Our road authority's precast yards weld the reinforcing cages of bridge cap beams by hand, and can't find enough welders.
We are tendering for a six-axis arc-welding robot on a floor track, which works along cages that lie on both sides of it.

1. Quantity: 100 stations a year under a framework contract. Price aim: EUR 35,000 each, with welding equipment.
2. Welding: MIG/MAG up to 350 A, with 1.2 mm wire on 20 kg spools (270 mm diameter, 100 mm wide, 52 mm bore).
3. Payload: 6 kg at the tool flange, torch and its mount included.
4. Reach: the wrist gets 1.5 m out from the track's middle line, on both sides, at any height from 0.5 to 1.5 m.
5. Travel: at least 2.8 m in normal running, at 0.8 m/s.
6. Half a turn from one cage to the other in 2 s, with the arm stretched out.
7. The wire's tip comes back to the same point within 0.5 mm, also after a change of torch.
8. Everything fixed to the floor stays in a strip of 7.5 by 1.0 m. Mains, work lead, gas, 6 bar air and the fence's safety circuit arrive at one end of it.
9. With the arm parked, nothing stands above 3.0 m, where the crane passes. The station weighs at most 1.8 t.
10. Supply: three-phase 380 V, 20 kW. Dry hall with dust and spatter; protection IP21.
11. The torch is cleaned automatically wherever the robot stands on the track.
12. The arm must not sink when power fails. A run into the track's end at full speed must leave the track unharmed. Closing the gate must not restart anything.
13. Yards buy spares by open tender, so wear parts should have standard sizes.

# The design

**What has to ride along**

The first question is where the welding set stands. If it stays on the floor, the wrapped bundle to the wire feeder, 42 mm thick, and the power and encoder leads of seven motors must follow the carriage. At 7.5 diameters that bundle wants a bend of R315, a loop over 600 high. It can't lie between the track's beams, and beside them it would stand between the arm and one of the cages. So power source, cooler, controller and line cabinet ride with the arm. What remains is mains, work lead, safety cable, gas and air. I split the thick leads into cores of 10 mm at most, and the chain then bends at R75 between the beams.

The price is mass: I estimate 810 kg in motion. At 0.8 m/s that is 810 × 0.8² / 2 = 260 J at the track's end.

**A track that is light and short**

A solid bed 50 thick would weigh 6 × 0.68 × 0.05 × 7850 = 1,600 kg, nearly the whole allowance. Two hollow beams, 150 square with 6 walls, do the work instead, in three welded sections of 2 m. Only the seats of the rails and the rack are milled, after welding. Dowels align the sections.

The arm stands on a plate 25 thick with four guide blocks. The welding set has a deck of welded tube on four more, and two tabs join them. One plate for everything would be 2.5 m long, with grooves to mill over all of it. Stretched sideways, the arm tips the carriage with about 640 N m; over rails 464 apart that is 1.4 kN, and a block is rated at 38.7 kN. The deck's tail passes over the rear buffers, because the strikers sit on its last bearer. That keeps the track at 6 m.

A 2 kW motor, a 10:1 gearbox and a pinion of 30 radius give 6.4 × 10 × 0.9 / 0.03 = 1.9 kN. The limit switch trips 200 before the buffers. Of that, 30 go in the relay's delay, and stopping in 140 needs 0.8² / 0.28 = 2.3 m/s², or 1.85 kN. If the drive fails, two buffers of 400 J each take the run. I allow 8 kN on each post: 8,000 × 78 / 6,930 = 90 MPa at its upper bolt hole, in S235.

**Six axes without a counterweight**

The upper arm is 650 long, and the wrist lies 918 from the elbow (900 along, 182 up). With the shoulder 170 out, the wrist reaches 1,738 from the waist.

The shoulder decides the large drives. With estimated masses, the stretched arm loads it with 9.81 × (17 × 0.26 + 28 × 0.79 + 10 × 1.32 + 2.5 × 1.57 + 6 × 1.77) = 530 N m. A 2 kW motor on a 121:1 cycloidal reducer is good for 600. A spring balancer would ease it, but it costs money and takes room beside the cage, so the margin is only about 11%, and the arm's masses must be weighed before release. The waist gets the same drive. It turns about 81 kg m², and 600 N m bring that to 175°/s in 81 × 3.05 / 600 = 0.4 s, rotors left out. The elbow needs about 190 N m and gets 232 from 750 W.

Payload is counted with its centre 0.2 m from the bend axis and 0.1 m from the flange's axis. The forearm's roll then needs about 14 N m and has 63; the bend needs 13 plus the wrist's own 1 or so and has 18; the flange needs 6 and has 7. The roll's reducer also carries the forearm: 100 N m of tilt at rest, an estimated 390 when shoulder and elbow pull at their peak, against 580 allowed.

Could the torch cable run inside the forearm? It is 32 thick, and the roll axis leaves a bore of 20 in its shaft. A larger hollow reducer and a hollow wrist don't fit the price, so the cable hangs outside and only thin motor leads go through. The last motor's leads lie round the bend axis like a clock spring, and flex instead of twisting.

**Castings for a hundred a year**

A hundred sets a year don't pay for dies, and arm parts milled from solid waste most of the block. Sand casting suits. Base and turret are ductile iron; upper arm, elbow, forearm and covers are A356, since each kilogram there loads the shoulder. The upper arm's shank is about 121 deep with 7 walls, and even 1,500 N m, the shoulder's peak, stresses it only to about 20 MPa, where A356 yields at about 80 even as cast. Wrist housing, pivot and tool flange are small and round enough to turn from bar. Track, pedestal, deck and stand are sawn and laser-cut S235.

Waist, shoulder and elbow have hard stops: S355 fingers on two dowels, with rubber pads. In a crash at full speed a finger should bend and be renewed, so that the casting survives. That is calculated, and still to be tested.

**Torch, wire and leads**

The cleaner stands on an outrigger ahead of the carriage, so it is always within reach. Dowels locate every part from the flange to the clamp's saddle, and a key pin locates the torch itself. The spool rides on the turret, and its live wire is led to the feeder through insulating parts.

The arm's harness loops round a pillar in the base, rises through the turret's table, and crosses shoulder and elbow in conduit. A spring balancer on a mast carries the welding bundle. Controller and line cabinet are stacked on one stand, which keeps the deck short; the signal tower ends at 2,650.

Every motor has a brake that closes without power. The safety relay waits for a reset button outside the fence, so closing the gate starts nothing.

**Putting it together**

The track is bolted up, levelled and anchored; then come rails, rack, blocks and chain. The carriage plate goes on with its drive, then pedestal, deck, cabinets, power source and cooler. Waist and wrist are built on the bench. Upper arm, elbow and forearm follow, then torch, feeder and spool. Each cycloidal reducer has grease ports, and a gauge pin finds each arm axis's zero after a motor change.

**Check against the brief**

- Price: not costed; that must be done before the tender. Sand castings, sawn track, outside torch cable and the missing balancer at the shoulder serve it.
- Wire and current: met. Source and torch are rated 350 A, and the hub of 50 takes the 52 bore. The duty cycle at 350 A must be asked of the makers.
- Payload 6 kg: met by calculation within the offsets above; the flange axis has little to spare.
- Reach: met. The worst point, 1.5 m out and 0.5 m high, is 1,427 from the shoulder, which reaches 1,568.
- Travel: met, 3.17 m between the limit switches; 0.8 m/s is 2,550 rpm at the motor.
- Half turn: about 1.5 s by calculation; to be tested. At 175°/s the motor runs at 3,530 rpm, above its rated 3,000 or so, which is for short moves only.
- Return within 0.5 mm: to be tested, above all the rack's backlash.
- Floor strip: met, 6.6 by 0.84 m, with all supplies coming in at the rear end. At the front end of its travel the cleaner hangs 0.7 m beyond the track.
- Height: met, 2.65 m. Mass: met, estimated at 1.6 t: 810 kg in motion and about 790 in the track.
- Supply: 1.73 × 380 × 30 A plus 1.1 kVA of auxiliaries is 20.8 kVA. Whether that stays under 20 kW depends on the power factor; to be measured.
- IP21: the cabinet's louvres open downward by 3.5 mm; to be tested. Against spatter, rails and rack have only wipers and a pinion guard; a trial must show their wear.
- Torch cleaning: met. With the nozzle upright in the cleaner, the wrist is at most 1.31 m from the shoulder, within its 1.57.
- Power failure: every motor has a brake. The shoulder's must hold 530 / 121 = 4.4 N m, which its data sheet has to confirm; how far the arm sags before they close is to be tested. Restart: met by the relay. End of track: met by calculation.
- Standard spares: met for bearings, belts, screws and the seals at the motors. Open for the torch's tips and nozzles and the feeder's rolls, whose sizes must go into the order. Missed for the cycloidal reducers' output seals, and for the reducers, whose bolt circles differ between makers. A question for the road authority: may the yards order these by the maker's part number, or should spares for them come with the stations, at a price still to be worked out?

Two weak spots remain. The outside torch cable can catch in a cage; that stays open until each cage's paths have been tried at low speed. And the cabinets stand within the arm's reach, so the controller must bar arm and torch from a zone round them. It isn't set up yet; set from the waist, it will travel with the carriage.

design.py (build123d, millimetres) builds the pieces and their assembly, and ends with product, the parts list, where each made piece names the folder of its shop programs. Part 1 of 7:

FILE: design.py
"""Six-axis arc-welding robot, 6 kg, on a rack-driven floor track that also carries its welding set."""
import math
from bisect import bisect
from functools import cache
from itertools import accumulate
from types import SimpleNamespace as Sizes

from build123d import *


SHOULDER_OUT, SHOULDER_UP = 170, 186  # J2 from the waist axis and above the turret's underside
ARM_L, ELBOW_UP, FOREARM_L, FLANGE_L = 650, 182, 900, 112
J1_LIMIT, J2_LIMITS, J3_LIMITS, J4_LIMIT, J5_LIMIT, J6_LIMIT = 165, (-135, 75), (-83, 170), 180, 130, 360
J2_POSE, J3_POSE, J5_POSE = 55.5, -48.5, -77.5
DRAFT = 1.2  # of the sand castings
BEND_RADIUS = 3.2  # of a cable that lies still, in its diameters
PIN_FIT = 0.02  # a dowel's hole is reamed this much under size where it is pressed in, and over size where a part slips on
PIN_SLOT, DIAMOND_LAND = 1, 0.8  # the second dowel of a pair lies in a slot this much longer than wide; at the crash sensor and the torch it is a diamond pin
GAUGE_D, NOTCH_W, NOTCH_DEEP = 4, 4.04, 4  # at each axis's zero a gauge pin drops into a notch or hole in both links
J1_NOTCH_R, J2_NOTCH_R, J3_NOTCH_R, J4_NOTCH_R, J5_GAUGE_R, J6_NOTCH_RS = 128, 97.5, 73, 75.5, 39, (37.5, 26.5)  # the gauge of J6 is cranked

# ---- Track: three welded sections, bolted end to end
SECTION_L, SECTIONS, TRACK_START = 2000, 3, -1500
TRACK_END = TRACK_START + SECTIONS * SECTION_L
BEAM, BEAM_WALL, BEAM_Y, BEAM_Z = 150, 6, 265, 36
END_T = 20
BEAM_L = SECTION_L - 2 * END_T
SPLICE_YS, SPLICE_ZS, SPLICE_PIN_Z = (-150, 160), (34, 114), 74  # M12 bolts and D12 dowels, across and above the beam's underside
TIE_W, TIE_H, TIE_X = 100, 30, 335  # flat bars under the beams, so that the trough lies low
FOOT_W, FOOT_L, FOOT_T, FOOT_X, JACK_Y = 140, 230, 12, 700, 120
SEAT_T, SEAT_BAR, RACK_SEAT_W, RACK_SEAT_Y, RAIL_SEAT_W = 16, 20, 100, -210, 50  # the bars are welded on, then milled down to the seats and tapped
RAIL_Y, RAIL_Z = 232, BEAM_Z + BEAM + SEAT_T
RAIL = Sizes(w=28, h=26, waist=20.5, pitch=80, sink=12, top=45, block_w=60, block_l=97, steel_l=70, gap=6, holes=40)  # size 30 profile rail
RACK = Sizes(module=3, w=29, h=29, y=-165, hole_y=-181, pitch=125, sink=9, start=-1000, l=4000)  # y: its pitch line
PINION_TEETH, PINION_W, PINION_BORE = 20, 30, 25
PINION_R = RACK.module * PINION_TEETH / 2
TROUGH_W, TROUGH_H, TROUGH_T, TROUGH_SCREW_YS = 104, 90, 2, (-67, 67)  # the chain has 5 of play between the walls; the screws stand outside them, in lugs
TROUGH_LIP, TROUGH_FLARE, TROUGH_LUG = 15, 30, (40, 25, 8)  # the walls end in lips that lead the upper run in
TROUGH_Z = BEAM_Z
CHAIN = Sizes(w=95, h=35, r=75, pitch=62, y=48, bend_x=-810, fixed_x=3960, moving_x=610, cheek=9, tab=40, holes=(-38, 38))  # 25 x 77 inside
# The moving bracket is screwed to a block by two ears outside the cables' way; the block comes with the chain, and is screwed to the carriage from above
CHAIN_EARS, CHAIN_BLOCK_L, CHAIN_BLOCK_HOLES, CHAIN_SINK = (-60, 60), 140, (-30, 30), 12
TROUGH_Y = CHAIN.y
# What rolls in the chain, on two levels: diameter, place across, level. None is over 10, so the bend has 7.5 diameters
MAINS_CORES, WORK_CORES, SAFETY_CORE = [(8.5, 9 * k - 33, 1) for k in range(5)], [(10, 11 * k - 27, -1) for k in range(3)], (9, 13, 1)
GAS_HOSE, AIR_LINE, CHAIN_LEVEL = (10, 22, -1), (8, 32, 1), 5.5
# The chain's one junction box stands on a shelf beyond the track's end. It has three rooms side by side: mains, work lead and stop circuit
JUNCTION = Sizes(l=300, w=220, h=120, lid=20, holes=(240, 244), x=TRACK_END + 410, gland_l=28)
BOX_SHELF = Sizes(l=570, w=270, t=10, z=14)
CHAIN_GLANDS = [(-84, 60), (-67, 86), (-50, 60), (-33, 86), (-16, 60), (20, 26), (37, 52), (54, 26), (88, 60)]  # M20, across and up: five mains cores, three work leads, the safety cable
SITE_CABLES = [(20, -50, 32), (17, 37, 25), (9, 88, 20)]  # mains, work lead and safety cable: diameter, place across, gland
SITE_GLAND_Z, HOSE_BYPASS, SITE_X = 30, 135, TRACK_END + 800
FENCE_STOP = Sizes(l=136, w=68, h=53, entry=13.5, pitch=42, x=SITE_X + 100)  # stop, reset and start; it goes outside the fence, and its 10 m lead is drawn short
# 810 kg at 0.8 m/s are 260 J: the two buffers of an end take them in 45 of stroke, with BUFFER_PEAK newtons on each post
BUFFER_D, BUFFER_L, BUFFER_YS, BUFFER_Z, BUFFER_STUD, BUFFER_POST_T, BUFFER_PEAK = 80, 80, (-115, 160), 228, 22, 25, 8000
STRIKER_H, STRIKER_T = 55, 20  # with the edge of the plate above it, a striker covers its buffer's face
FLAG_L, FLAG_W, FLAG_T, FLAG_Y, SWITCH_X, SWITCH_GAP = 260, 30, 12, 278, 420, 4
BRAKING = 200  # the limit switch trips this far from a buffer; from full speed the safety relay takes 30 and the braking 140

# ---- Carriage, pedestal and deck
PLATE_T, PLATE_W, PLATE_FRONT, PLATE_REAR = 25, 580, -180, 900
BLOCK_SEAT, BLOCK_SEAT_W, BLOCK_SINK = 2, 64, 12  # the guide blocks lie in milled grooves, against one wall
PLATE_Z = RAIL_Z + RAIL.top - BLOCK_SEAT
CARRIAGE_Z = PLATE_Z + PLATE_T
CARRIAGE_BLOCKS, DECK_BLOCKS = (-110, 730), (1350, 2040)
DRIVE_X, DRIVE_Y = 570, RACK.y + PINION_R
GEARBOX = Sizes(flange_d=176, flange_t=12, pcd=156, pilot=110, body_d=120, h=98)
PINION_GUARD = Sizes(w=84, h=54, front=-21, back=42, ear=30, t=2, relief=5, hole=17, screws=[(-60, 22), (60, 22)])
HATCH, HATCH_X, HATCH_R = (100, 110), 710, 12  # the chain's leads rise through it uncut, and a hand reaches the chain's end
FELT_X, FELT_AXLE = DRIVE_X - 14 * math.pi * RACK.module, 12  # a felt pinion oils the rack, from a nipple on its axle
DUMP_VALVE = Sizes(x=560, y=200, l=70, w=50, h=56, port=25, holes=(-35, 35))
CLAMP_HOLES = [(x, y) for x in (220, PLATE_REAR - 40) for y in (-160, 180)]  # hold the plate on the mill, and later take cable ties
GREASE_X, GREASE_HOLES, GREASE_SCREWS = 215, [(-130, -193), (-130, 193)], (-14, 14)  # two grease lines run round the pedestal to the front guide blocks
PED_SQ, PED_T, PED_H, PED_WALL, PED_CORE, PED_OUT = 350, 18, 335, 10, 170, 160  # both flanges are faced after welding
BASE_PINS, FOOT_PIN_DEEP, BASE_PIN_DEEP = [(-129, 129), (129, -129)], 13, 12  # D8 dowels from carriage to pedestal, and from pedestal to base
PED_WALL_H, PED_WING = PED_H - 2 * PED_T, PED_OUT - PED_CORE / 2
DECK_FRONT, DECK_REAR, DECK_NEAR, DECK_FAR, DECK_T = 812, 2312, -300, 400, 6
DECK_TUBE_W, DECK_TUBE_H, DECK_TUBE_WALL = 40, 50, 3
DECK_TIES = (DECK_FRONT + DECK_TUBE_W / 2, 1060, 1250, 1590, 2130, DECK_REAR - DECK_TUBE_W / 2)
DECK_Z = CARRIAGE_Z + DECK_TUBE_H + DECK_T
BEARER_W, BEARER_Y = 100, (-290, 395)
TAB_L, TAB_W, TAB_T, TAB_YS = 44, 60, 10, (30, 150)
BOOM, BOOM_WALL, BOOM_Y, BOOM_FRONT, BOOM_REAR, BOOM_SCREWS = 50, 3, 272, -1010, 160, (-30, 120)
BOOM_TIES = (-715, -505, -220)
SHELF_T, CLEANER_X, CLEANER_Y, CLEANER = 6, -908, 262, Sizes(l=216, w=190, h=365, holes=(170, 216))
TRAY_L, TRAY_Y = 175, (100, 172)
COOLER_X, COOLER_Y, COOLER = 1000, 105, Sizes(l=250, w=520, h=185, holes=(276, 260))
WELDER_X, WELDER_Y, WELDER = 1320, 50, Sizes(l=290, w=660, h=570, holes=(318, 480))

# ---- Stand, cabinet and mast
STAND_X, STAND_Y, STAND_L, STAND_W, STAND_TOP, STAND_SHELF = 1860, 30, 660, 420, 1370, 570
POST, POST_WALL, STAND_FOOT_L, STAND_FOOT_W, STAND_FOOT_T, STAND_FOOT_HOLES = 40, 3, 110, 50, 6, 80
POST_L = STAND_TOP - DECK_Z - STAND_FOOT_T
STAND_SCREW_X = 220
CONTROLLER = Sizes(l=570, front=-275, back=246, h=715)
CAB_L, CAB_W, CAB_H, CAB_T, CAB_R, LID_T, FRAME_T = STAND_L, STAND_W, 835, 1.5, 2, 4, 4
LOUVRE = Sizes(l=80, w=12, h=5, pitch=24, count=16, z=185, ys=(-108, 96))
CAB_PORT_D, CAB_PORT_Z = 44, 135
CAB_GLAND_D, CAB_GLANDS = 32, [(-30 + 60 * k, 110) for k in (0, 1, 2, 3, 4, -1, -2)]  # M32 glands in the floor
ISOLATOR = Sizes(y=40, z=110, w=70, h=80, depth=70)  # in the far side wall, 1.5 m above the floor
DOOR_W, DOOR_H, DOOR_D, DOOR_Z, DOOR_GAP, DOOR_RELIEF = 620, 750, 18, 430, 4, 4
DOOR_SEAL_W, DOOR_SEAL_T = 10, 6  # the door's rim squeezes this foam by a third
SCREEN_W, SCREEN_H, SCREEN_AT = 216, 140, (-20, 225)
PANEL_PLAY, BUTTON_D, BUTTONS, STOP_AT = 0.5, 22.5, [(-170 + 100 * k, 82) for k in range(4)], (0, -5)
LOCK_D, LOCK_AT, HINGE_ZS, HINGE_D, HINGE_L = 19.5, (262, 5), (-270, 270), 12, 30
TONGUE_L, TONGUE_RAMP, TONGUE_RISE = 34, 21, 2.4  # the ramp draws the door onto its foam over 35 degrees of the turn
HINGE_X, HINGE_LEAF, HINGE_SCREW_ZS = -DOOR_W / 2 - HINGE_D / 2 - 1, 6, (-42, -55)
PANEL_W, PANEL_H, PANEL_T, PANEL_Z, PANEL_STUDS, PANEL_OFF = 560, 690, 4, DOOR_Z, (530, 660), 20
# Switchgear on the mounting panel: place, width, height, depth
SWITCHGEAR = {"Main breaker": [(-215, 220, 90, 150, 80)], "Welder breaker": [(-115, 220, 54, 82, 70)], "Controller breaker": [(-55, 220, 54, 82, 70)], "Auxiliary breaker": [(-4, 220, 36, 82, 70)],
              "Contactor": [(60, 220, 56, 90, 95), (135, 220, 56, 90, 95)], "Safety relay": [(218, 220, 68, 100, 115)],
              "Power supply": [(-190, -10, 65, 125, 115)], "Line PLC": [(30, -10, 180, 90, 80)], "Mains filter": [(-170, -220, 70, 170, 70)], "Terminal row": [(80, -240, 260, 50, 45)], "Safety terminals": [(205, -10, 110, 50, 45)]}
DIN = Sizes(w=35, h=7.5, web=27, t=1, l=420, at=(50, 220), screws=(-200, 0, 200))  # top-hat rail EN 60715 TH35
ON_DIN_RAIL = ("Welder breaker", "Controller breaker", "Auxiliary breaker", "Contactor", "Safety relay")
PANEL_EARTH = (-100, -300)
TOWER_AT, TOWER_PCD, TOWER_HOLE = (-175, -120), 54, 14
MAST_D, MAST_WALL, MAST_AT, MAST_FOOT, MAST_TOP, MAST_R, MAST_REACH = 25, 2.5, (1550, 280), 700, 2545, 60, 375
STAY_L, STAY_T, STAY_ZS = 64, 8, (740, 1300)

# ---- Drives. A cycloidal reducer's z runs from its output face to its motor
BIG = Sizes(out_d=135, front=8, flange=26, seat=48, rear=66, room=70, motor=94, spigot=155, od=183, pcd=169, n=16, m=8, out_m=12, out_r=50, out_deep=20,
            bore=38, crank_r=36, sun=18, sleeve=35, seal=52, ratio=121, set_screws=())
SMALL = Sizes(out_d=94, front=7, flange=22, seat=40, rear=55, room=59, motor=76, spigot=110, od=133, pcd=122, n=12, m=6, out_m=8, out_r=35, out_deep=14,
              bore=31, crank_r=25, sun=12.5, sleeve=28, seal=40, ratio=121, set_screws=(120, 210))  # degrees from the key
OUT_ANGLES = (58, 90, 122, 238, 270, 302)  # the output screws stand in two groups between the two planets
# AC servo motors with brake and absolute encoder, by frame
M130 = Sizes(frame=130, l=225, cap=38, flange=14, pilot=110, pilot_h=5, pcd=145, m=8, shaft=22, shaft_l=55, key=6, end_m=6, plug=30)
M80 = Sizes(frame=80, l=150, cap=26, flange=8, pilot=70, pilot_h=3, pcd=90, m=6, shaft=19, shaft_l=35, key=6, end_m=0, plug=14)
M60 = Sizes(frame=60, l=135, cap=24, flange=8, pilot=50, pilot_h=3, pcd=70, m=5, shaft=14, shaft_l=30, key=5, end_m=0, plug=5)
M40 = Sizes(frame=40, l=108, cap=22, flange=6, pilot=30, pilot_h=2.5, pcd=46, m=4, shaft=8, shaft_l=25, key=3, end_m=0, plug=5)
# Strain-wave units: z runs from the seat toward the output
# The bearing of J4 may carry 580 N m in tilt: forearm and payload weigh on it with 100, with 320 while J2 and J3 come to full speed together in 0.4 s, and with 390 at their peak torque
WAVE4 = Sizes(od=142, flange=(0, 11), pcd=130, n=12, m=5, body=110, back=-31, front=20, out_d=92, out=24, out_pcd=57, out_n=12, out_m=5, out_deep=11, bore=36, in_d=50, in_end=-37, in_pcd=43, ratio=80)
WAVE5 = Sizes(od=79, flange=(-8, 0), pcd=70, n=8, m=3, body=60, back=-8, front=16, out_d=44, out=20, out_pcd=24, out_n=6, out_m=4, out_deep=8, bore=0, in_d=8, in_end=-26, ratio=80)
WAVE6 = Sizes(od=74, flange=(0, 8), pcd=65, n=8, m=3, body=56, back=-22, front=17, out_d=36, out=20, out_pcd=21, out_n=6, out_m=4, out_deep=8, bore=0, in_d=18, in_end=-18, ratio=50)
BELT_PITCH, BELT_W, PULLEY_L, PULLEY_HUB, SET_SCREW_L = 3, 9, 17, 5, 4  # HTD 3M
J4_TEETH, J4_CENTRES, J5_TEETH, J5_CENTRES = 44, 51, 24, 114
FIT, CARRIER_PRESS, JOURNAL_PRESS = 0.04, 0.09, 0.01  # play of a spigot in its seat, off the spigot; interference of a seal carrier, and of a k5 journal
# Two 6805 bearings, each pressed on one ring only: at J4 the outer ring floats in a G7 seat; at J5 it is pressed into an N7 seat, and the inner ring floats on a g6 journal
J4_SEAT, J5_SEAT, J5_JOURNAL, BEARING_W, J4_FLOAT, J5_FLOAT = 37.02, 36.98, 24.98, 7, 0.5, 0.8

# ---- Base
BASE_Z = CARRIAGE_Z + PED_H
BASE_SQ, BASE_BOLTS, FOOT_H, BASE_PAD, BASE_RELIEF = 340, 300, 20, 50, 3
BASE_R, BASE_H, BASE_WALL, BASE_FLOOR, BASE_JACKS = 135, 225, 9, 12, (190, 304)
PILLAR_R, PILLAR_TOP, PILLAR_PLATE = 74, 201, 24  # carries the J1 reducer
BOX_END, BOX_W, BOX_H, BOX_WINDOW, BOX_Z = 250, 200, 180, (150, 124), 92
BOX_SCREWS, BOX_PLATE, BOX_PLATE_T = (174, 148), (192, 166), 4
GASKET_T, GASKET_GAP = 2, 1.6  # as cut, and as squeezed
SOCKET_Y, SOCKET_Z, SOCKET_CUT, SOCKET_HOLES = (-48, 2), 0, (36, 82), (32, 103)  # heavy connectors, size 16B
BOARD_L, BOARD_W, BOARD_T, BOARD_HOLES, BOARD_AT, BOARD_OFF = 44, 76, 1.6, (34, 66), (50, -18), 10
BOARD_R, BOARD_CELL_PLUGS, BOARD_OUT_PLUG = 2, [(0, -30), (-9, -30)], (-14, 0)
CELL_D, CELL_L, CELL_FLOOR, CELLS = 14.5, 25, 2, [(47, 31), (47, 50)]  # two of size 1/2 AA, changed one at a time
DOG_SIZE, DOG_HOLES, DOG_R, DOG_SUNK, DOG_PLAY = (42, 24, 35), 20, 153, 5, 0.1  # the dog lies in a slot of the turret, whose walls take the blow
STOP_PAD_Z, STOP_TIP_X, STOP_RIB_X, STOP_RIB_W = 190, 151, 186, 38
# The stops of J1 to J3 are steel fingers: a foot on two hardened dowels, a neck, and a head with a rubber pad on each side. The neck bears the drive's peak torque unharmed.
# In a crash at full speed it bends and so limits the force; the finger is then renewed. With the rotors and the arm's weight, at a flow stress of 430 MPa:
#   J1: 460 J, 780 N m in the neck, 31 kN, 6 degrees of overrun; J2: 410 J, 28 kN, 8 degrees; 66 kN on a D12 dowel that bears 90
#   J3: 130 J, 480 N m in the neck, 13 kN, 7 degrees; 35 kN on a D10 dowel that bears 63
FINGER = Sizes(t=20, head_w=25, head_l=20, foot_w=30, edge=10, fillet=6, tip_z=86, play=0.1)  # play on its dowels, so that any finger fits any casting
BIG_FINGER, SMALL_FINGER = Sizes(neck_w=19, neck_l=22, pin=12, span=36), Sizes(neck_w=15, neck_l=30, pin=10, span=32)
BUMPER, BUMPER_T, STOP_PIN_L, STOP_PIN_IN = 18, 5, 30, 15
BASE_RIB_W, BASE_RIB_OUT, BASE_RIB_TOP = 56, 152, 186
NAME_PLATE, NAME_PLATE_AT = (70, 100), (208, 95)
DRAIN_D, DRAIN_X, DRAIN_Z, BARB_L = 12, 195, 42, 20  # spent grease leaves J1 from under its reducer, by a hose to a plug in the box's far wall

# ---- Turret: X forward, Y up, Z along the shoulder axis, as in every link
TABLE_Z = BASE_Z + BASE_H + 2
TABLE_R, TABLE_RIM, BOSS_R, BOSS_FOOT = 135, 12, 100, 26
J1_OUT = BASE_Z + PILLAR_TOP - TABLE_Z
BOSS_H = J1_OUT + BIG.motor
SEAT_Z = 72  # the face that takes the J2 and J3 reducers
DRUM_R, DRUM_NEAR, DRUM_WALL, LUG_X, LUG_H, WEB_Z = 100, -50, 12, 164, 16, 60
HARNESS_D, HARNESS_HOLES = 20, [(40, -104), (-28, 108)]
SPOOL_PAD_Z, SPOOL_PAD_X, SPOOL_PAD_YS = -118, -55, (30, 54)
J2_STOP_AT, J3_STOP_AT, STOP_OFF = -42, -90, 4
CLIP_PAD, CLIP_PAD_Z, CLIP_Y = (-66, -16, 8, 65), 97, 52  # takes the clip of the harness's conduit

# ---- Upper arm
HUB_Z, ARM_MID, ARM_WALL = 75, 124, 7
ARM_HUBS = [Sizes(x=0, gear=BIG, r=100, top=176, web=20, lug_w=30, lugs=(22, 134)), Sizes(x=ARM_L, gear=SMALL, r=76, top=160, web=18, lug_w=24, lugs=(12, 75))]
ARM_ROWS = [(0, -94, 94, 90, 168, 5, ARM_MID), (110, -73, 85, 89, 164, 5, ARM_MID), (210, -57, 76, 88, 160, 5, ARM_MID), (320, -49, 72, 88, 157, 5, ARM_MID),
            (440, -51, 70, 88, 155, 5, ARM_MID), (560, -65, 70, 88, 154, 5, ARM_MID), (650, -71, 71, 88, 153, 5, ARM_MID)]
ARM_ROOM = (108, 566)
PORTS, PORT_D, PORT_BOSS, PORT_Z, PORT_PCD, PORT_T = [(175, 8), (495, 6)], 44, 76, 168, 60, 3  # the harness runs inside

# ---- Elbow housing
ELBOW_R, ELBOW_NEAR, ELBOW_WALL, ELBOW_BACK, ELBOW_NOSE, NOSE_R, NOSE_SIDE = 76, -28, 7, 10, 262, 77, 74.5
ELBOW_ROWS = [(ELBOW_BACK, 128, 278, -56, 56, 4, 0), (60, 121, 279, -60, 60, 4, 0), (150, 116, 277, -62, 62, 4, 0), (200, 113, 267, -66, 66, 3.3, 0), (238, 106, 260, -73, 73, 2.3, 0),
              (ELBOW_NOSE, ELBOW_UP - NOSE_R, ELBOW_UP + NOSE_R, -NOSE_SIDE, NOSE_SIDE, 2, 0)]
ELBOW_WEB = [(-70, 22), (-42, 98), (16, 122), (16, 150), (175, 150), (112, 94), (70, 22)]
ELBOW_POCKETS = [[(-46, 60), (-33, 91), (4, 106), (4, 75)], [(14, 74), (14, 108), (108, 106), (62, 44)]]
ELBOW_CLAMPS = [(-20, 84), (26, 96), (62, 58), (88, 96)]  # hold the casting on the mill; the last two then take the harness's bracket
ELBOW_WINDOW, ELBOW_MID, ELBOW_WEB_Z = (108, 72), 203, 52
GLAND_AT, GLAND_Z, GLAND_BOSS = (170, 215), 66, 32  # the J4 motor's leads come in here
FEEDER_PAD, FEEDER_PAD_X, FEEDER_PAD_Y, FEEDER_PAD_HOLES = (130, 60), 105, 290, (100, 36)
J4_PLATE, J4_PLATE_R, J4_PLATE_SCREWS, J4_COVER_SCREWS = (150, 112), 38, (76, 86), [(-65, 0), (65, 0), (0, -46), (0, 46)]
J4_PLATE_PINS, J4_PIN_DEEP = [(-20, 45), (20, -45)], 7  # D5 dowels keep the plate's bearing on the reducer's axis
COVER_WALL, ELBOW_COVER_H = 4, 46
J4_SHAFT_D, J4_JOURNAL, J4_SHAFT_BORE, J4_SHAFT_END, J4_SHAFT_FLANGE = 28, 25, 20, -20, 56
LINER_D, LINER_WALL, LINER_HOLE, LINER_JOURNAL, LINER_SEAT = 17, 0.5, 22, 20, 30.04  # keeps the wrist cables off the spinning shaft; it lies in a grommet and a 6903 bearing

# ---- Forearm and wrist
TUBE_START, TUBE_END, TUBE_D, TUBE_BORE, RING_D, RING_PCD = 264, 515, (88, 82), 70, 104, 93
COLLAR_PLUG_X, COLLAR_PLUG_ANGLES = 272, (-70, -110)  # grease for the gap between the collar and the J4 reducer
NECK_END, NECK_D, NECK_BORE, NECK_PCD, NECK_WALL, NECK_SPIGOT = 690, 84, 68, 52, 12, 38
FORK_W, FORK_R, FORK_REAR_R, FORK_START, FORK_GAP, FORK_SLOT, FORK_FLOOR = 66, 48, 42, 756, 40.5, 824, 56
J5_MOTOR_X = FOREARM_L - J5_CENTRES
CHAMBER, CHAMBER_X = (62, 48), 783
J5_PLATE, J5_PLATE_T, J5_PLATE_SCREWS = (72, 68), 5, [(-27, -28), (-27, 28), (27, 28), (27, -28)]
FORK_COVER_H, FORK_COVER_SCREWS = 23, [(731, 0), (843, -35), (843, 35)]
PIVOT_FLANGE, PIVOT_D, PIVOT_BORE, PIVOT_PCD = 60, 40, 20, 50
# The J6 leads are tied to a tube that turns with the wrist, and lie round it like a clock spring, 415 long, up to a clip on the fork
# Over the 260 degrees of J5 it goes from 1.9 to 2.6 turns, between R20 and R40, in a cover of R42.7: the leads aren't twisted, and flex by 1.1% each way
WRIST_TUBE = Sizes(d=19, bore=15, foot=27, flange=3.4, window=62, finger=-6, top=80)
WRIST_MOUTH, SPIRAL_R, SPIRAL_START, SPIRAL_Z, SPIRAL_STEP, FORK_CLIP_AT = 34, (21, 38), 0, 70, 4.4, (828, -12)
WRIST_W, WRIST_D, WRIST_NOSE_D, WRIST_BACK, WRIST_NOSE, CAP_END, CAP_PCD = 38, 92, 78, -32, 80, -60, 66
TOOL_D, TOOL_FIT, TOOL_PCD, TOOL_RECESS = 55, 0.015, 44, 30  # tool flange of this class of arm: 55 h7, drawn in the middle of its band; six M4 and a D4 dowel

# ---- Harness. Over shoulder and elbow it runs in corrugated conduit, which is held at both ends
CONDUIT_D, CONDUIT_BORE, CONDUIT_GLAND_L, BOW_Z, HARNESS_BEND = 25, 20, 28, 276, 100
CONDUIT_CLIP, SLEEVE_CLIP, PAIR_CLIP = Sizes(d=CONDUIT_D, w=15, m=6, band=2.5, off=22), Sizes(d=12, w=9, m=4, band=2, off=13), Sizes(d=9, w=9, m=4, band=1.7, off=11)
CLIP_LEG = 2
HARNESS_BRACKET = Sizes(w=42, t=3, heel=7.5, bend=18, h=46, hole=46, end=68)  # on the far side of the elbow's web

# ---- Welding gear on the arm
SPOOL_AT, SPOOL_D, SPOOL_W, SPOOL_BORE, SPOOL_Z = (-90, 432), 270, 100, 52, -200  # D270 wire spool
HUB_D, SPOOL_PIN = 50, (-44.5, 0)  # the hub takes every ISO 544 bore, from 50.5 up
SPOOL_POST, SPOOL_POST_WALL, SPOOL_POST_YS, SPOOL_BAR_T, SPOOL_BAR_YS = 50, 3, (130, 400), 16, (18, 230)
GUARD_R, GUARD_T, HOOD_W, HOOD_T, HOOD_ARC, HOOD_TAIL, HOOD_TILT, OUTLET_D = 154, 5, 95, 2, 28, 185, 12, 16.5
GUARD_Z, OUTLET_X = SPOOL_PAD_Z - SPOOL_BAR_T - SPOOL_POST, 22 - HOOD_TAIL
GUARD_LINER_R, GUARD_LINER_T = GUARD_R - HOOD_T - 1, 1.5  # keeps a slack turn of the live wire off the steel
FEEDER, FEEDER_AT, FEEDER_HOLES, FEEDER_PLATE_T = (305, 168, 146), (150, -27), (325, 56, -32), 6
ADAPTER_D, ADAPTER_T, SENSOR_D, SENSOR_L, SENSOR_PCD, SENSOR_TOOL_PCD = 76, 14, 72, 74, 65, 30
TORCH_OFF, TORCH_D, TORCH_SEAT_L, TORCH_CLAMP_X, TORCH_BEND_X, TORCH_BEND, TORCH_TIP = 122, 36, 36, 305, 672, 40, 72
BRACKET_W, BRACKET_T, BRACKET_L = 44, 16, 125  # a slice of extruded angle; the torch's weight moves the wire's tip 0.2 at most
CLAMP, CLAMP_SCREWS, SADDLE_SCREWS, TORCH_KEY = (TORCH_SEAT_L - 1, 64, 26.5), 50, (22, 32), 5  # dowels clock each part from the flange to the saddle, and a key pin the torch

PITCH = {3: 0.5, 4: 0.7, 5: 0.8, 6: 1, 8: 1.25, 10: 1.5, 12: 1.75, 16: 2}
CORE = {3: 2.5, 4: 3.3, 5: 4.2, 6: 5, 8: 6.8, 10: 8.5, 12: 10.2, 16: 14}
CLEAR = {3: 3.4, 4: 4.5, 5: 5.5, 6: 6.6, 8: 9, 10: 11, 12: 13.5, 16: 18}
HEAD = {3: 5.5, 4: 7, 5: 8.5, 6: 10, 8: 13, 10: 16, 12: 18, 16: 24}
NUT = {6: (10, 5.2, 7), 8: (13, 6.8, 9.2), 12: (18, 10.8, 14.4), 16: (24, 14.8, 19)}  # across flats, height, and height with a nylon insert
WASHER = {5: (5.3, 10, 1), 8: (8.4, 16, 1.6), 12: (13, 24, 2.5)}
HEX_KEY = {3: 2.5, 4: 3, 5: 4, 6: 5, 8: 6, 10: 8, 12: 10, 16: 14}
CUT = Mode.SUBTRACT
X, Y, Z = Vector(1, 0, 0), Vector(0, 1, 0), Vector(0, 0, 1)


# ---- Features that many pieces share
def facing(at, way, x_dir=None):
    """A place whose z points along way."""
    return Plane(at, x_dir=x_dir or (Y if abs(Vector(way).X) > 0.9 else X), z_dir=way).location


def polar(r, angle):
    return r * math.cos(math.radians(angle)), r * math.sin(math.radians(angle))


def ring(pcd, count, z=0, start=0):
    return [Pos(*polar(pcd / 2, start + 360 * k / count), z) for k in range(count)]


def corners(across, along, z=0):
    return [Pos(i * across / 2, j * along / 2, z) for i in (-1, 1) for j in (-1, 1)]


def row(pitch, length):
    return [pitch * (k + 0.5) - length / 2 for k in range(round(length / pitch))]


def flipped(places):
    return [p * Rot(180, 0, 0) for p in places]


def on(frame, places):
    return [frame * p for p in places]


def half_section(points):
    """The face that is revolved about Z, from (diameter, z) corners."""
    return Face(Wire.make_polygon([(d / 2, 0, z) for d, z in points]))


def block(x0, x1, y0, y1, z0, z1, mode=Mode.ADD):
    with Locations(((x0 + x1) / 2, (y0 + y1) / 2, (z0 + z1) / 2)):
        Box(abs(x1 - x0), abs(y1 - y0), abs(z1 - z0), mode=mode)


def rod(d, z0, z1, mode=Mode.ADD):
    with Locations((0, 0, (z0 + z1) / 2)):
        Cylinder(d / 2, abs(z1 - z0), mode=mode)


def tap(m, depth):
    """A blind thread down from the current places; the core drill goes three pitches deeper."""
    drilled = depth + 3 * PITCH[m]
    points = [(0, 0.5), (m, 0.5), (m, -depth), (CORE[m], -depth), (CORE[m], -drilled), (0, -drilled - 0.3 * CORE[m])]
    add(Solid.revolve(half_section(points), 360, Axis.Z), mode=CUT)


def reamed(d, depth):
    """A blind reamed hole down from the current places, with the drill's point."""
    add(Solid.revolve(half_section([(0, 0.5), (d, 0.5), (d, -depth), (0, -depth - 0.3 * d)]), 360, Axis.Z), mode=CUT)


def dowel_slot(d, pins):
    """The slot in XY that slips over the second of two dowels; it points at the first."""
    (x0, y0), (x1, y1) = pins
    with BuildSketch() as slot:
        with Locations((x1, y1)):
            SlotCenterToCenter(PIN_SLOT, d + PIN_FIT, rotation=math.degrees(math.atan2(y1 - y0, x1 - x0)))
    return slot.sketch


def zero_notches(*places):
    """Notches for the mastering gauge in a rim: down from each place, and open toward its +X."""
    with Locations(*places):
        rod(NOTCH_W, -NOTCH_DEEP, 1, CUT)
        block(0, 10, -NOTCH_W / 2, NOTCH_W / 2, -NOTCH_DEEP, 1, CUT)


@cache
def drafted_disc(r, low, high, mid=0):
    """A drum along Z that narrows both ways from the parting at mid."""
    slope = math.tan(math.radians(DRAFT))
    with BuildPart() as drum:
        revolve(half_section([(0, low), (2 * (r - slope * (mid - low)), low), (2 * r, mid), (2 * (r - slope * (high - mid)), high), (0, high)]), Axis.Z)
    return drum.part


def drafted_prism(points, low, high, mid=0):
    """A rib or pad along Z that narrows both ways from the parting at mid."""
    wire = Wire.make_polygon([(x, y, mid) for x, y in points])
    ends = [wire.offset_2d(-abs(z - mid) * math.tan(math.radians(DRAFT)), Kind.INTERSECTION).moved(Pos(0, 0, z - mid)) for z in (low, high)]
    return Solid.make_loft([ends[0], wire, ends[1]], ruled=True)


def rectangle(x0, x1, y0, y1):
    return [(x0, y0), (x1, y0), (x1, y1), (x0, y1)]


def box_tube(w, h, wall, length):
    """A length of hollow section along X, w wide and h high, with corners of twice its wall."""
    with BuildPart() as tube:
        with BuildSketch(Plane.YZ):
            RectangleRounded(w, h, 2 * wall)
            RectangleRounded(w - 2 * wall, h - 2 * wall, wall, mode=CUT)
        extrude(amount=length / 2, both=True)
    return tube.part


def folded(points, t, r):
    """The section of a folded sheet in XY: its middle line through points, with bends of inside radius r."""
    with BuildSketch() as section:
        with BuildLine() as middle:
            FilletPolyline(*points, radius=r + t / 2)
        trace(middle.line, line_width=t)
    return section.sketch.clean()


# ---- Sculpted bodies, lofted through rows
def loft_section(x, y0, y1, z0, z1, n, mid, slope, side):
    """The outline across X at x: y0 to y1 wide at height mid, z0 to z1 high. n: 2 an ellipse, 3 full, 6 nearly square; (above, below) if they differ. Both halves lean in from mid by slope, the draft."""
    y, half, edges = (y0 + y1) / 2, (y1 - y0) / 2, []
    for high, power in zip((z1 - mid, z0 - mid), n if isinstance(n, tuple) else (n, n)):
        if abs(high) < 1e-6:
            edges.append(Edge.make_line((x, y1, mid), (x, y0, mid)))
            continue
        lean = min(slope * abs(high), 0.6 * half)
        turns = [k * math.pi / 400 for k in range(401)]
        rise = [abs(math.sin(t)) ** (2 / power) if 0 < k < 400 else 0 for k, t in enumerate(turns)]
        fine = [Vector(x, y + (half - lean * r) * math.copysign(abs(math.cos(t)) ** (2 / power), math.cos(t)), mid + high * r) for t, r in zip(turns, rise)]
        run = [0, *accumulate((b - a).length for a, b in zip(fine, fine[1:]))]
        spots = [(bisect(run, s := run[-1] * k / 12) - 1, s) for k in range(1, 12)]
        points = [fine[0], *(fine[i] + (fine[i + 1] - fine[i]) * ((s - run[i]) / (run[i + 1] - run[i])) for i, s in spots), fine[-1]]
        ways = [Vector(0, -lean, way * high).normalized() * (run[-1] / 12) for way in (1, -1)]
        edges.append(Edge.make_spline(points, ways, parameters=list(range(13)), scale=False))
    return Wire([edges[side < 0], Edge.make_line((x, y0, mid), (x, y1, mid))] if side else edges)


def rounded(s, depth, how):
    """Rows that close the end s over depth: a "dome", a barrel about "y" or "z" (which narrows at its tip, for draft), or "flat" with an edge of that radius."""
    x, y0, y1, z0, z1, n, mid = s
    y, out = (y0 + y1) / 2, []
    for f in (0.12, 0.2, 0.3, 0.4, 0.5, 0.6, 0.7, 0.8, 0.87, 0.93, 0.97, 0.99, 1):
        fy, fz = {"dome": (f, f), "y": (1, f), "z": (f, 1 - (1 - f) ** 4 * 1.3), "flat": (1, 1)}[how]
        edge = abs(depth) * (1 - f) * (how == "flat")
        out.append((x + depth * (1 - math.sqrt(1 - f * f)), y + (y0 - y) * fy + edge, y + (y1 - y) * fy - edge, mid + (z0 - mid) * fz + edge, mid + (z1 - mid) * fz - edge, n, mid))
    return out


def even(rows):
    """Rows at even steps, on curves that pass through the given ones and never overshoot them: a loft through uneven sections bulges."""
    flat = [(*r[:5], *(r[5] if isinstance(r[5], tuple) else (r[5], r[5])), r[6]) for r in rows]
    steps = [math.hypot(b[0] - a[0], max(abs(v - u) for u, v in zip(a[1:5], b[1:5]))) for a, b in zip(flat, flat[1:])]
    rates = [[(v - u) / h for u, v in zip(a, b)] for a, b, h in zip(flat, flat[1:], steps)]
    slopes = [rates[0], *([2 * p * q / (p + q) if p * q > 0 else 0 for p, q in zip(a, b)] for a, b in zip(rates, rates[1:])), rates[-1]]
    out, count = [], min(max(round(sum(steps) / 15), 20), 40)
    for i in range(count):
        s, k = i * sum(steps) / (count - 1), 0
        while k < len(steps) - 1 and s > steps[k]:
            s, k = s - steps[k], k + 1
        t, h = s / steps[k], steps[k]
        r = [(1 + 2 * t) * (1 - t) ** 2 * a + t * (1 - t) ** 2 * h * p + t * t * (3 - 2 * t) * b + t * t * (t - 1) * h * q for a, b, p, q in zip(flat[k], flat[k + 1], slopes[k], slopes[k + 1])]
        out.append((*r[:5], (r[5], r[6]), r[7]))
    return out


def laid(rows, wall, start, end, past):
    rows = [(*r[:5], r[5] if len(r) > 5 else 2.5, r[6] if len(r) > 6 else (r[3] + r[4]) / 2) for r in rows]
    if wall:
        slope = lambda k, i: (rows[min(k + 1, len(rows) - 1)][i] - rows[max(k - 1, 0)][i]) / (rows[min(k + 1, len(rows) - 1)][0] - rows[max(k - 1, 0)][0])
        rows = [(r[0], *(r[i] + wall * math.hypot(1, slope(k, i)) * (1 if i % 2 else -1) for i in range(1, 5)), *r[5:]) for k, r in enumerate(rows)]
    for way, how in ((1, start), (-1, end)):
        first, rest = (rows[0], rows[1:]) if way > 0 else (rows[-1], rows[-2::-1])
        first = (first[0] + way * (wall if how else -past * bool(wall)), *first[1:])
        rows = ((rounded(first, way * max(how[0] - wall, 1), how[1]) if how else [first]) + rest)[::way]
    return even(rows)


def body(rows, wall=0.0, start=None, end=None, side=0, past=1.0, draft=1.5, at=Plane.XY):
    """A smooth solid along X through rows (x, y0, y1, z0, z1, n, mid); n and mid may be left off; mid = z0 (a flat bottom) is for solid bodies with square or dome ends only.
    start, end: (depth, "dome", "y", "z" or "flat") closes that end inside the first or last x, round or with an edge radius, and the next row lies further in than depth; None cuts it square and leaves it open.
    With wall: the room inside, which runs past an open end. side: 1 or -1 gives only what lies above or below mid; a room then reaches 1 past it, so that a half shell is the one less the other. at: where X, Y and Z lie."""
    rows = [(*r[:6], r[6] - side * bool(wall)) for r in laid(rows, wall, start, end, past)]
    near = [(rows[max(k - 1, 0)], rows[min(k + 1, len(rows) - 1)]) for k in range(len(rows))]
    steep = [min(math.hypot(1, max(abs(b[1] - a[1]), abs(b[2] - a[2])) / (b[0] - a[0])), 4) for a, b in near]
    return Solid.make_loft([at * loft_section(*r, math.tan(math.radians(draft)) * s, side) for r, s in zip(rows, steep)])


# ---- Track
def make_beam():
    with BuildPart() as beam:
        add(box_tube(BEAM, BEAM, BEAM_WALL, BEAM_L))
        with Locations(facing((0, 0, -BEAM / 2), -Z)):
            Hole(4, BEAM_WALL + 1)  # vent
    return beam.part


SPLICES, POST_HOLES = ([(y, z) for y in ys for z in SPLICE_ZS] for ys in (SPLICE_YS, BUFFER_YS))


def make_end_plate():
    with BuildPart() as plate:
        with BuildSketch():
            Rectangle(2 * BEAM_Y + BEAM, BEAM, align=(Align.CENTER, Align.MIN))
            Rectangle(2 * BEAM_Y, TIE_H, align=(Align.CENTER, Align.MAX))  # runs on under the trough
            with Locations((TROUGH_Y, -1)):
                RectangleRounded(TROUGH_W + TROUGH_LIP + 3, 2 * BEAM, 1, align=(Align.CENTER, Align.MIN), mode=CUT)
            with Locations(*sorted({*SPLICES, *POST_HOLES})):
                Circle(CLEAR[12] / 2, mode=CUT)
        extrude(amount=END_T)
        with Locations(*[(y, SPLICE_PIN_Z) for y in SPLICE_YS]):
            Hole((12 - PIN_FIT) / 2)  # reamed after welding, from the milled seats
    return plate.part


def make_track_tie():
    with BuildPart() as tie:
        Box(2 * BEAM_Y, TIE_W, TIE_H)
        with Locations(*[(TROUGH_Y + y, 0, TIE_H / 2) for y in TROUGH_SCREW_YS]):
            tap(5, 10)
    return tie.part


def make_foot_plate():
    with BuildPart() as plate:
        with BuildSketch():
            with Locations((0, (FOOT_L - BEAM) / 2)):
                RectangleRounded(FOOT_W, FOOT_L, 12)
            with Locations((-FOOT_W / 4, JACK_Y)):
                Circle(8, mode=CUT)  # M16 jack
            with Locations((FOOT_W / 4, JACK_Y)):
                Circle(CLEAR[16] / 2, mode=CUT)  # floor anchor
        extrude(amount=FOOT_T)
    return plate.part


def make_rail_seat():
    with BuildPart() as seat:
        block(-SECTION_L / 2, SECTION_L / 2, -RAIL_SEAT_W / 2, RAIL_SEAT_W / 2, 0, SEAT_T)
        with Locations(*[(x, 0, SEAT_T) for x in row(RAIL.pitch, SECTION_L)]):
            Hole(4)  # M8
    return seat.part


RAIL_SHOULDER = -RAIL_Y - RAIL.w / 2 - RACK_SEAT_Y  # the master rail lies against it, and the other is set from that one


def make_rack_seat():
    with BuildPart() as seat:
        block(-SECTION_L / 2, SECTION_L / 2, -RACK_SEAT_W / 2, RACK_SEAT_W / 2, 0, SEAT_BAR)
        block(-SECTION_L / 2, SECTION_L / 2, RAIL_SHOULDER, RACK_SEAT_W / 2, SEAT_T, SEAT_BAR, CUT)  # milled after welding
        with Locations(*[(x, -RAIL_Y - RACK_SEAT_Y, SEAT_T) for x in row(RAIL.pitch, SECTION_L)], *[(x, RACK.hole_y - RACK_SEAT_Y, SEAT_T) for x in row(RACK.pitch, SECTION_L)]):
            Hole(4)  # M8
    return seat.part


CHAIN_ENDS = [Pos(CHAIN.fixed_x + CHAIN.tab / 2, CHAIN.y + y) for y in CHAIN.holes]
TROUGH_SCREWS = [Pos(x, y) * Rot(0, 0, 180 * (y < 0)) for x in (-TIE_X, TIE_X) for y in TROUGH_SCREW_YS]
JUNCTION_SCREWS = corners(*JUNCTION.holes)


def make_trough():
    side, t = (TROUGH_W - TROUGH_T) / 2, TROUGH_T
    up, out = polar(TROUGH_LIP, TROUGH_FLARE)
    wall = [(side, t / 2), (side, TROUGH_H), (side + out, TROUGH_H + up)]
    with BuildPart() as trough:
        extrude(Plane.YZ * folded([(-y, z) for y, z in wall[::-1]] + wall, t, t), amount=SECTION_L / 2 - 1, both=True)
        with Locations(*on(Pos(SECTION_L / 2 - TRACK_END, -TROUGH_Y, t), CHAIN_ENDS)):
            Hole(CLEAR[6] / 2)  # the chain's fixed end
    return trough.part


def make_trough_lug():
    length, width, t = TROUGH_LUG
    wall = TROUGH_W / 2 - TROUGH_SCREW_YS[1]
    with BuildPart() as lug:
        block(-length / 2, length / 2, wall, wall + width, 0, t)
        Hole(CLEAR[5] / 2)
    return lug.part


def make_box_shelf():
    with BuildPart() as shelf:
        with BuildSketch() as outline:
            Rectangle(BOX_SHELF.l, BOX_SHELF.w, align=(Align.MIN, Align.CENTER))
            fillet(outline.vertices().group_by(Axis.X)[-1], 12)
            with Locations(*on(Pos(JUNCTION.x - TRACK_END, 0), JUNCTION_SCREWS)):
                Circle(3, mode=CUT)  # M6
        extrude(amount=BOX_SHELF.t)
    return shelf.part


def make_buffer_post():
    foot, middle = SPLICE_ZS[0] - 24, BUFFER_Z - BEAM_Z
    with BuildPart() as post:
        with BuildSketch():
            with Locations((0, foot)):
                RectangleRounded(BUFFER_D, middle + BUFFER_D / 2 - foot, 10, align=(Align.CENTER, Align.MIN))
            with Locations(*[(0, z) for z in SPLICE_ZS]):
                Circle(CLEAR[12] / 2, mode=CUT)
            with Locations((0, middle)):
                Circle(6, mode=CUT)  # M12
        extrude(amount=BUFFER_POST_T)
    return post.part


def make_buffer_striker():
    with BuildPart() as striker:
        block(-STRIKER_T / 2, STRIKER_T / 2, -BUFFER_D / 2, BUFFER_D / 2, -STRIKER_H, 0)
    return striker.part


def make_limit_flag():
    with BuildPart() as flag:
        block(-FLAG_L / 2, FLAG_L / 2, -FLAG_W / 2, FLAG_W / 2, 0, FLAG_T)
    return flag.part


def rail_section(play):
    w, n, h = RAIL.w / 2 + play, RAIL.waist / 2 + play, RAIL.h
    right = [(w, -play), (w, h * 0.45), (n, h * 0.58), (n, h * 0.68), (w, h * 0.8), (w, h * 0.95 + play), (w - h * 0.05, h + play)]
    return Face(Wire.make_polygon([(0, y, z) for y, z in right + [(-y, z) for y, z in right[::-1]]]))


def make_rail():
    with BuildPart() as rail:
        extrude(rail_section(0), amount=SECTIONS * SECTION_L / 2, both=True)
        with Locations(*[(x, 0, RAIL.h) for x in row(RAIL.pitch, SECTIONS * SECTION_L)]):
            CounterBoreHole(CLEAR[8] / 2, 7, RAIL.sink, RAIL.h)
    return rail.part


BLOCK_PORT = facing((6.5 - RAIL.block_l / 2, RAIL.block_w / 2 - 1, 21), Y)  # the side grease port of an end cap


def make_guide_block():
    with BuildPart() as guide:
        block(-RAIL.steel_l / 2, RAIL.steel_l / 2, -RAIL.block_w / 2, RAIL.block_w / 2, RAIL.gap, RAIL.top)
        block(-RAIL.block_l / 2, RAIL.block_l / 2, 1 - RAIL.block_w / 2, RAIL.block_w / 2 - 1, RAIL.gap, RAIL.top - 2)  # end caps with wipers
        extrude(rail_section(0.1), amount=RAIL.block_l, both=True, mode=CUT)
        with Locations(*corners(RAIL.holes, RAIL.holes, RAIL.top)):
            tap(8, 11)
        with Locations(BLOCK_PORT):
            tap(6, 7)
    return guide.part


def make_rack():
    """Teeth toward +Y, the pitch line on y = 0; a gap stands at the pinion."""
    m, pitch, flank = RACK.module, math.pi * RACK.module, math.tan(math.radians(20))
    gaps = [DRIVE_X - RACK.start + k * pitch for k in range(math.ceil((RACK.start - DRIVE_X) / pitch + 0.5), math.floor((RACK.start + RACK.l - DRIVE_X) / pitch + 0.5))]
    mouth, root = pitch / 4 + m * flank + 0.05, pitch / 4 - 1.25 * m * flank + 0.05
    teeth = [p for x in gaps for p in ((x - mouth, m), (x - root, -1.25 * m), (x + root, -1.25 * m), (x + mouth, m))]
    with BuildPart() as rack:
        extrude(Face(Wire.make_polygon([(0, m - RACK.w), (0, m), *teeth, (RACK.l, m), (RACK.l, m - RACK.w)])), amount=RACK.h, dir=Z)
        with Locations(*[(x + RACK.l / 2, RACK.hole_y - RACK.y, RACK.h) for x in row(RACK.pitch, RACK.l)]):
            CounterBoreHole(CLEAR[8] / 2, 7, RACK.sink, RACK.h)
    return rack.part


def make_pinion(felt=False):
    m, base = RACK.module, PINION_R * math.cos(math.radians(20))
    involute = lambda r: math.degrees(math.sqrt(max((r / base) ** 2 - 1, 0)) - math.acos(min(base / r, 1)))
    radii = [PINION_R - 1.25 * m] + [base + (PINION_R + m - base) * k / 5 for k in range(6)]
    flank = [(r, 90 / PINION_TEETH + involute(PINION_R) - involute(r) - 0.1) for r in radii]
    with BuildPart() as pinion:
        with BuildSketch():
            Polygon(*[polar(r, 360 * k / PINION_TEETH + a) for k in range(PINION_TEETH) for r, a in [(r, -a) for r, a in flank] + flank[::-1]], align=None)
            Circle((FELT_AXLE if felt else PINION_BORE) / 2, mode=CUT)
            if not felt:
                with Locations((PINION_BORE / 2, 0)):
                    Rectangle(6.6, 8, mode=CUT)  # keyway
        extrude(amount=PINION_W)
    return pinion.part

def make_felt_axle():
    """From the carriage's underside; its stud passes through the plate, and ends in a nipple."""
    low, d = PINION_Z + PLATE_T - 0.2, FELT_AXLE - 0.1
    high = low + PINION_W + 0.4
    with BuildPart() as axle:
        revolve(half_section([(0, low - 3), (22, low - 3), (22, low), (d, low), (d, high), (22, high), (22, high + 2), (10, high + 2), (10, PLATE_T), (4.5, PLATE_T), (4.5, PLATE_T + 6.5), (6.5, PLATE_T + 8),
                              (4.5, PLATE_T + 11), (0, PLATE_T + 11)]), Axis.Z)
        with Locations((0, 0, high + 2)):
            add(hexagon(19, -high - 2, 8))
    return axle.part


def make_drag_chain():
    """From the bend's centre: the lower run lies in the trough, the upper one ends under the carriage. Far back it sags onto the lower one, and glides between the trough's walls."""
    c = CHAIN
    runs = ((-c.r, c.fixed_x - c.bend_x), (c.r, c.moving_x - c.bend_x))
    links = [Pos(x, 0, z) for z, length in runs for x in range(c.pitch // 2, length - 20, c.pitch)] + [Rot(0, a, 0) * Pos(0, 0, c.r) for a in (-22.5, -67.5, -112.5, -157.5)]
    with BuildPart() as chain:
        with BuildSketch(Plane.XZ.offset(c.w / 2 - c.cheek), Plane.XZ.offset(-c.w / 2)):
            Circle(c.r + c.h / 2)
            Circle(c.r - c.h / 2, mode=CUT)
            Rectangle(2 * c.r, 4 * c.r, align=(Align.MIN, Align.CENTER), mode=CUT)
            for z, length in runs:
                with Locations((0, z)):
                    Rectangle(length, c.h, align=(Align.MIN, Align.CENTER))
        extrude(amount=c.cheek)
        with Locations(*[p * Pos(0, 0, z) for p in links for z in (3 - c.h / 2, c.h / 2 - 3)]):
            Box(26, c.w - 2, 4)  # cross bars
        with Locations(*[p * facing((0, -c.w / 2, 0), -Y) for p in links if p.position.Z > 0]):
            rod(18, -1, 0.5)  # pivots
        for (z, length), way in zip(runs, (-1, 1)):  # end brackets
            block(length - 5, length + c.tab, -c.w / 2, c.w / 2, z + way * c.h / 2, z + way * (c.h / 2 - 4))
        with Locations(*[(runs[0][1] + c.tab / 2, y, -c.r) for y in c.holes]):
            Cylinder(CLEAR[6] / 2, 2 * c.h, mode=CUT)
        with Locations(*[(runs[1][1] + c.tab / 2, y, c.r + c.h / 2) for y in CHAIN_EARS]):
            block(-c.tab / 2, c.tab / 2, -14, 14, -4, 0)
            rod(CLEAR[6], -4, 0, CUT)
    return chain.part


def make_levelling_foot():
    with BuildPart() as foot:
        revolve(half_section([(0, 0), (66, 0), (66, 6), (26, 14), (16, 14), (16, 70), (14, 71), (0, 71)]), Axis.Z)
    return foot.part


def make_floor_anchor():
    with BuildPart() as anchor:
        revolve(half_section([(0, 0), (16, 0), (16, BEAM_Z + 19), (14, BEAM_Z + 20), (0, BEAM_Z + 20)]), Axis.Z)  # the 125 that lie in the concrete are neither drawn nor weighed
    return anchor.part


def clip_screw(clip, z=0):
    return Pos(0, -clip.off, z)


def make_clip(clip):
    """The cable runs along X; the rubber lining is drawn as one with the band."""
    middle = clip.d / 2 + clip.band
    with BuildPart() as band:
        with BuildSketch(Plane.YZ):
            with Locations((0, middle)):
                Circle(middle - 0.2)
            Rectangle(clip.off + clip.w / 2, CLIP_LEG, align=(Align.MAX, Align.MIN))
            with Locations((0, middle)):
                Circle(clip.d / 2, mode=CUT)
        extrude(amount=clip.w / 2, both=True)
        with Locations(clip_screw(clip)):
            Hole(CLEAR[clip.m] / 2)
    return band.part


def make_buffer():
    with BuildPart() as buffer:
        rod(BUFFER_D, 0, BUFFER_L)
        fillet(buffer.edges().sort_by(Axis.Z)[-1], 8)
        rod(12, -BUFFER_STUD, 0)
    return buffer.part


def make_junction_box():
    """Each lead has a gland of its own."""
    j = JUNCTION
    glands = [(-1, y, z, 20) for y, z in CHAIN_GLANDS] + [(1, y, SITE_GLAND_Z, m) for _, y, m in SITE_CABLES]
    with BuildPart() as box:
        with BuildSketch():
            RectangleRounded(j.l, j.w, 8)
        extrude(amount=j.h - j.lid)
        with Locations(*JUNCTION_SCREWS):
            block(-15, 15, -13, 13, 0, 4)
            Hole(CLEAR[6] / 2)
        for end, y, z, m in glands:
            with Locations(facing((end * j.l / 2, y, z), end * X)):
                rod(m + 4, 0, 8)
                rod(m + 2, 8, j.gland_l)
    return box.part


def make_junction_lid():
    j = JUNCTION
    with BuildPart() as lid:
        with BuildSketch():
            RectangleRounded(j.l, j.w, 8)
        extrude(amount=j.lid)
        fillet(lid.edges().group_by(Axis.Z)[-1], 4)
        with Locations(*corners(j.l - 28, j.w - 28, j.lid)):
            rod(10, 0, 2)  # captive screws
    return lid.part


def make_fence_stop():
    f, h = FENCE_STOP, FENCE_STOP.h
    with BuildPart() as station:
        with BuildSketch():
            RectangleRounded(f.l, f.w, 5)
        extrude(amount=h)
        with Locations((-f.pitch, 0)):
            add(Solid.revolve(half_section([(0, h), (29.5, h), (29.5, h + 20), (40, h + 20), (40, h + 33), (30, h + 39), (0, h + 39)]), 360, Axis.Z))
        with Locations((0, 0, h), (f.pitch, 0, h)):
            rod(BUTTON_D - PANEL_PLAY, -36, 0, CUT)
    return station.part


# ---- Carriage
BLOCK_SCREWS = [Pos(0, y) * p for y in (-RAIL_Y, RAIL_Y) for p in corners(RAIL.holes, RAIL.holes)]
CHAIN_TOP = TROUGH_Z + TROUGH_T + 2 * CHAIN.r + CHAIN.h
CHAIN_SCREWS = [Pos(CHAIN.moving_x + CHAIN.tab / 2, CHAIN.y + y) for y in CHAIN_BLOCK_HOLES]
DUMP_SCREWS = [Pos(DUMP_VALVE.x, DUMP_VALVE.y + y) for y in DUMP_VALVE.holes]
TAB_SCREWS = [Pos(DECK_FRONT - TAB_L + 18, y) for y in TAB_YS]
BLOCK_SEATS = [y - RAIL.block_w / 2 for y in (-RAIL_Y, RAIL_Y)]  # the walls that the guide blocks lie against


def block_seats(x0, x1):
    for y in BLOCK_SEATS:
        block(x0, x1, y, y + BLOCK_SEAT_W, 0, BLOCK_SEAT, CUT)  # milled after welding


def make_carriage_plate():
    with BuildPart() as plate:
        with BuildSketch():
            with Locations(((PLATE_FRONT + PLATE_REAR) / 2, 0)):
                RectangleRounded(PLATE_REAR - PLATE_FRONT, PLATE_W, 8)
            with Locations((HATCH_X, CHAIN.y)):
                RectangleRounded(*HATCH, HATCH_R, mode=CUT)
            with Locations((DRIVE_X, DRIVE_Y)):
                Circle(GEARBOX.pilot / 2, mode=CUT)
        extrude(amount=PLATE_T)
        block_seats(PLATE_FRONT, PLATE_REAR)
        with Locations((0, 0, PLATE_T)):
            with Locations(*[Pos(x, 0) * p for x in CARRIAGE_BLOCKS for p in BLOCK_SCREWS]):
                CounterBoreHole(CLEAR[8] / 2, 7.5, BLOCK_SINK)
            with Locations(*corners(BASE_BOLTS, BASE_BOLTS), *TAB_SCREWS):
                Hole(6)  # M12
            with Locations(*[(x, BOOM_Y) for x in BOOM_SCREWS], (FELT_X, DRIVE_Y)):
                Hole(5)  # M10
            with Locations(*on(Pos(DRIVE_X, DRIVE_Y), ring(GEARBOX.pcd, 4))):
                Hole(4)  # M8
            with Locations((SWITCH_X - 20, FLAG_Y), (SWITCH_X + 20, FLAG_Y), *[(DRIVE_X + x, DRIVE_Y + y) for x, y in PINION_GUARD.screws]):
                Hole(3)  # M6
            with Locations(*DUMP_SCREWS, *[(GREASE_X, y) for y in GREASE_SCREWS]):
                Hole(3)  # M6
            with Locations(*CHAIN_SCREWS):
                CounterBoreHole(CLEAR[8] / 2, 7.5, CHAIN_SINK)
            with Locations(*CLAMP_HOLES, *GREASE_HOLES):
                Hole(CLEAR[8] / 2)
            with Locations(*BASE_PINS):
                Hole((8 - PIN_FIT) / 2)
    return plate.part


def make_pinion_guard():
    """It hangs under the carriage, round the pinion, and is open only toward the rack."""
    g, t = PINION_GUARD, PINION_GUARD.t
    side, floor = (g.w - t) / 2, t / 2 - g.h
    hat = [(-g.w / 2 - g.ear, -t / 2), (-side, -t / 2), (-side, floor), (side, floor), (side, -t / 2), (g.w / 2 + g.ear, -t / 2)]
    with BuildPart() as guard:
        extrude(Plane.XZ.offset(-g.front) * folded(hat, t, t), amount=g.back - g.relief - g.front, dir=Y)
        extrude(Plane.YZ * folded([(g.front, floor), (g.back - t / 2, floor), (g.back - t / 2, -3)], t, t), amount=g.w / 2 - g.relief, both=True)
        with Locations(*g.screws):
            Hole(CLEAR[6] / 2, t + 1)
        Hole(g.hole / 2)  # the head of the pinion's screw turns in it
    return guard.part


def make_chain_block():
    with BuildPart() as spacer:
        block(-CHAIN.tab / 2, CHAIN.tab / 2, -CHAIN_BLOCK_L / 2, CHAIN_BLOCK_L / 2, 0, PLATE_Z - CHAIN_TOP)
        with Locations(*[(0, y) for y in CHAIN_EARS]):
            Hole(3)  # M6
        with Locations(*[(0, y) for y in CHAIN_BLOCK_HOLES]):
            Hole(4)  # M8
    return spacer.part
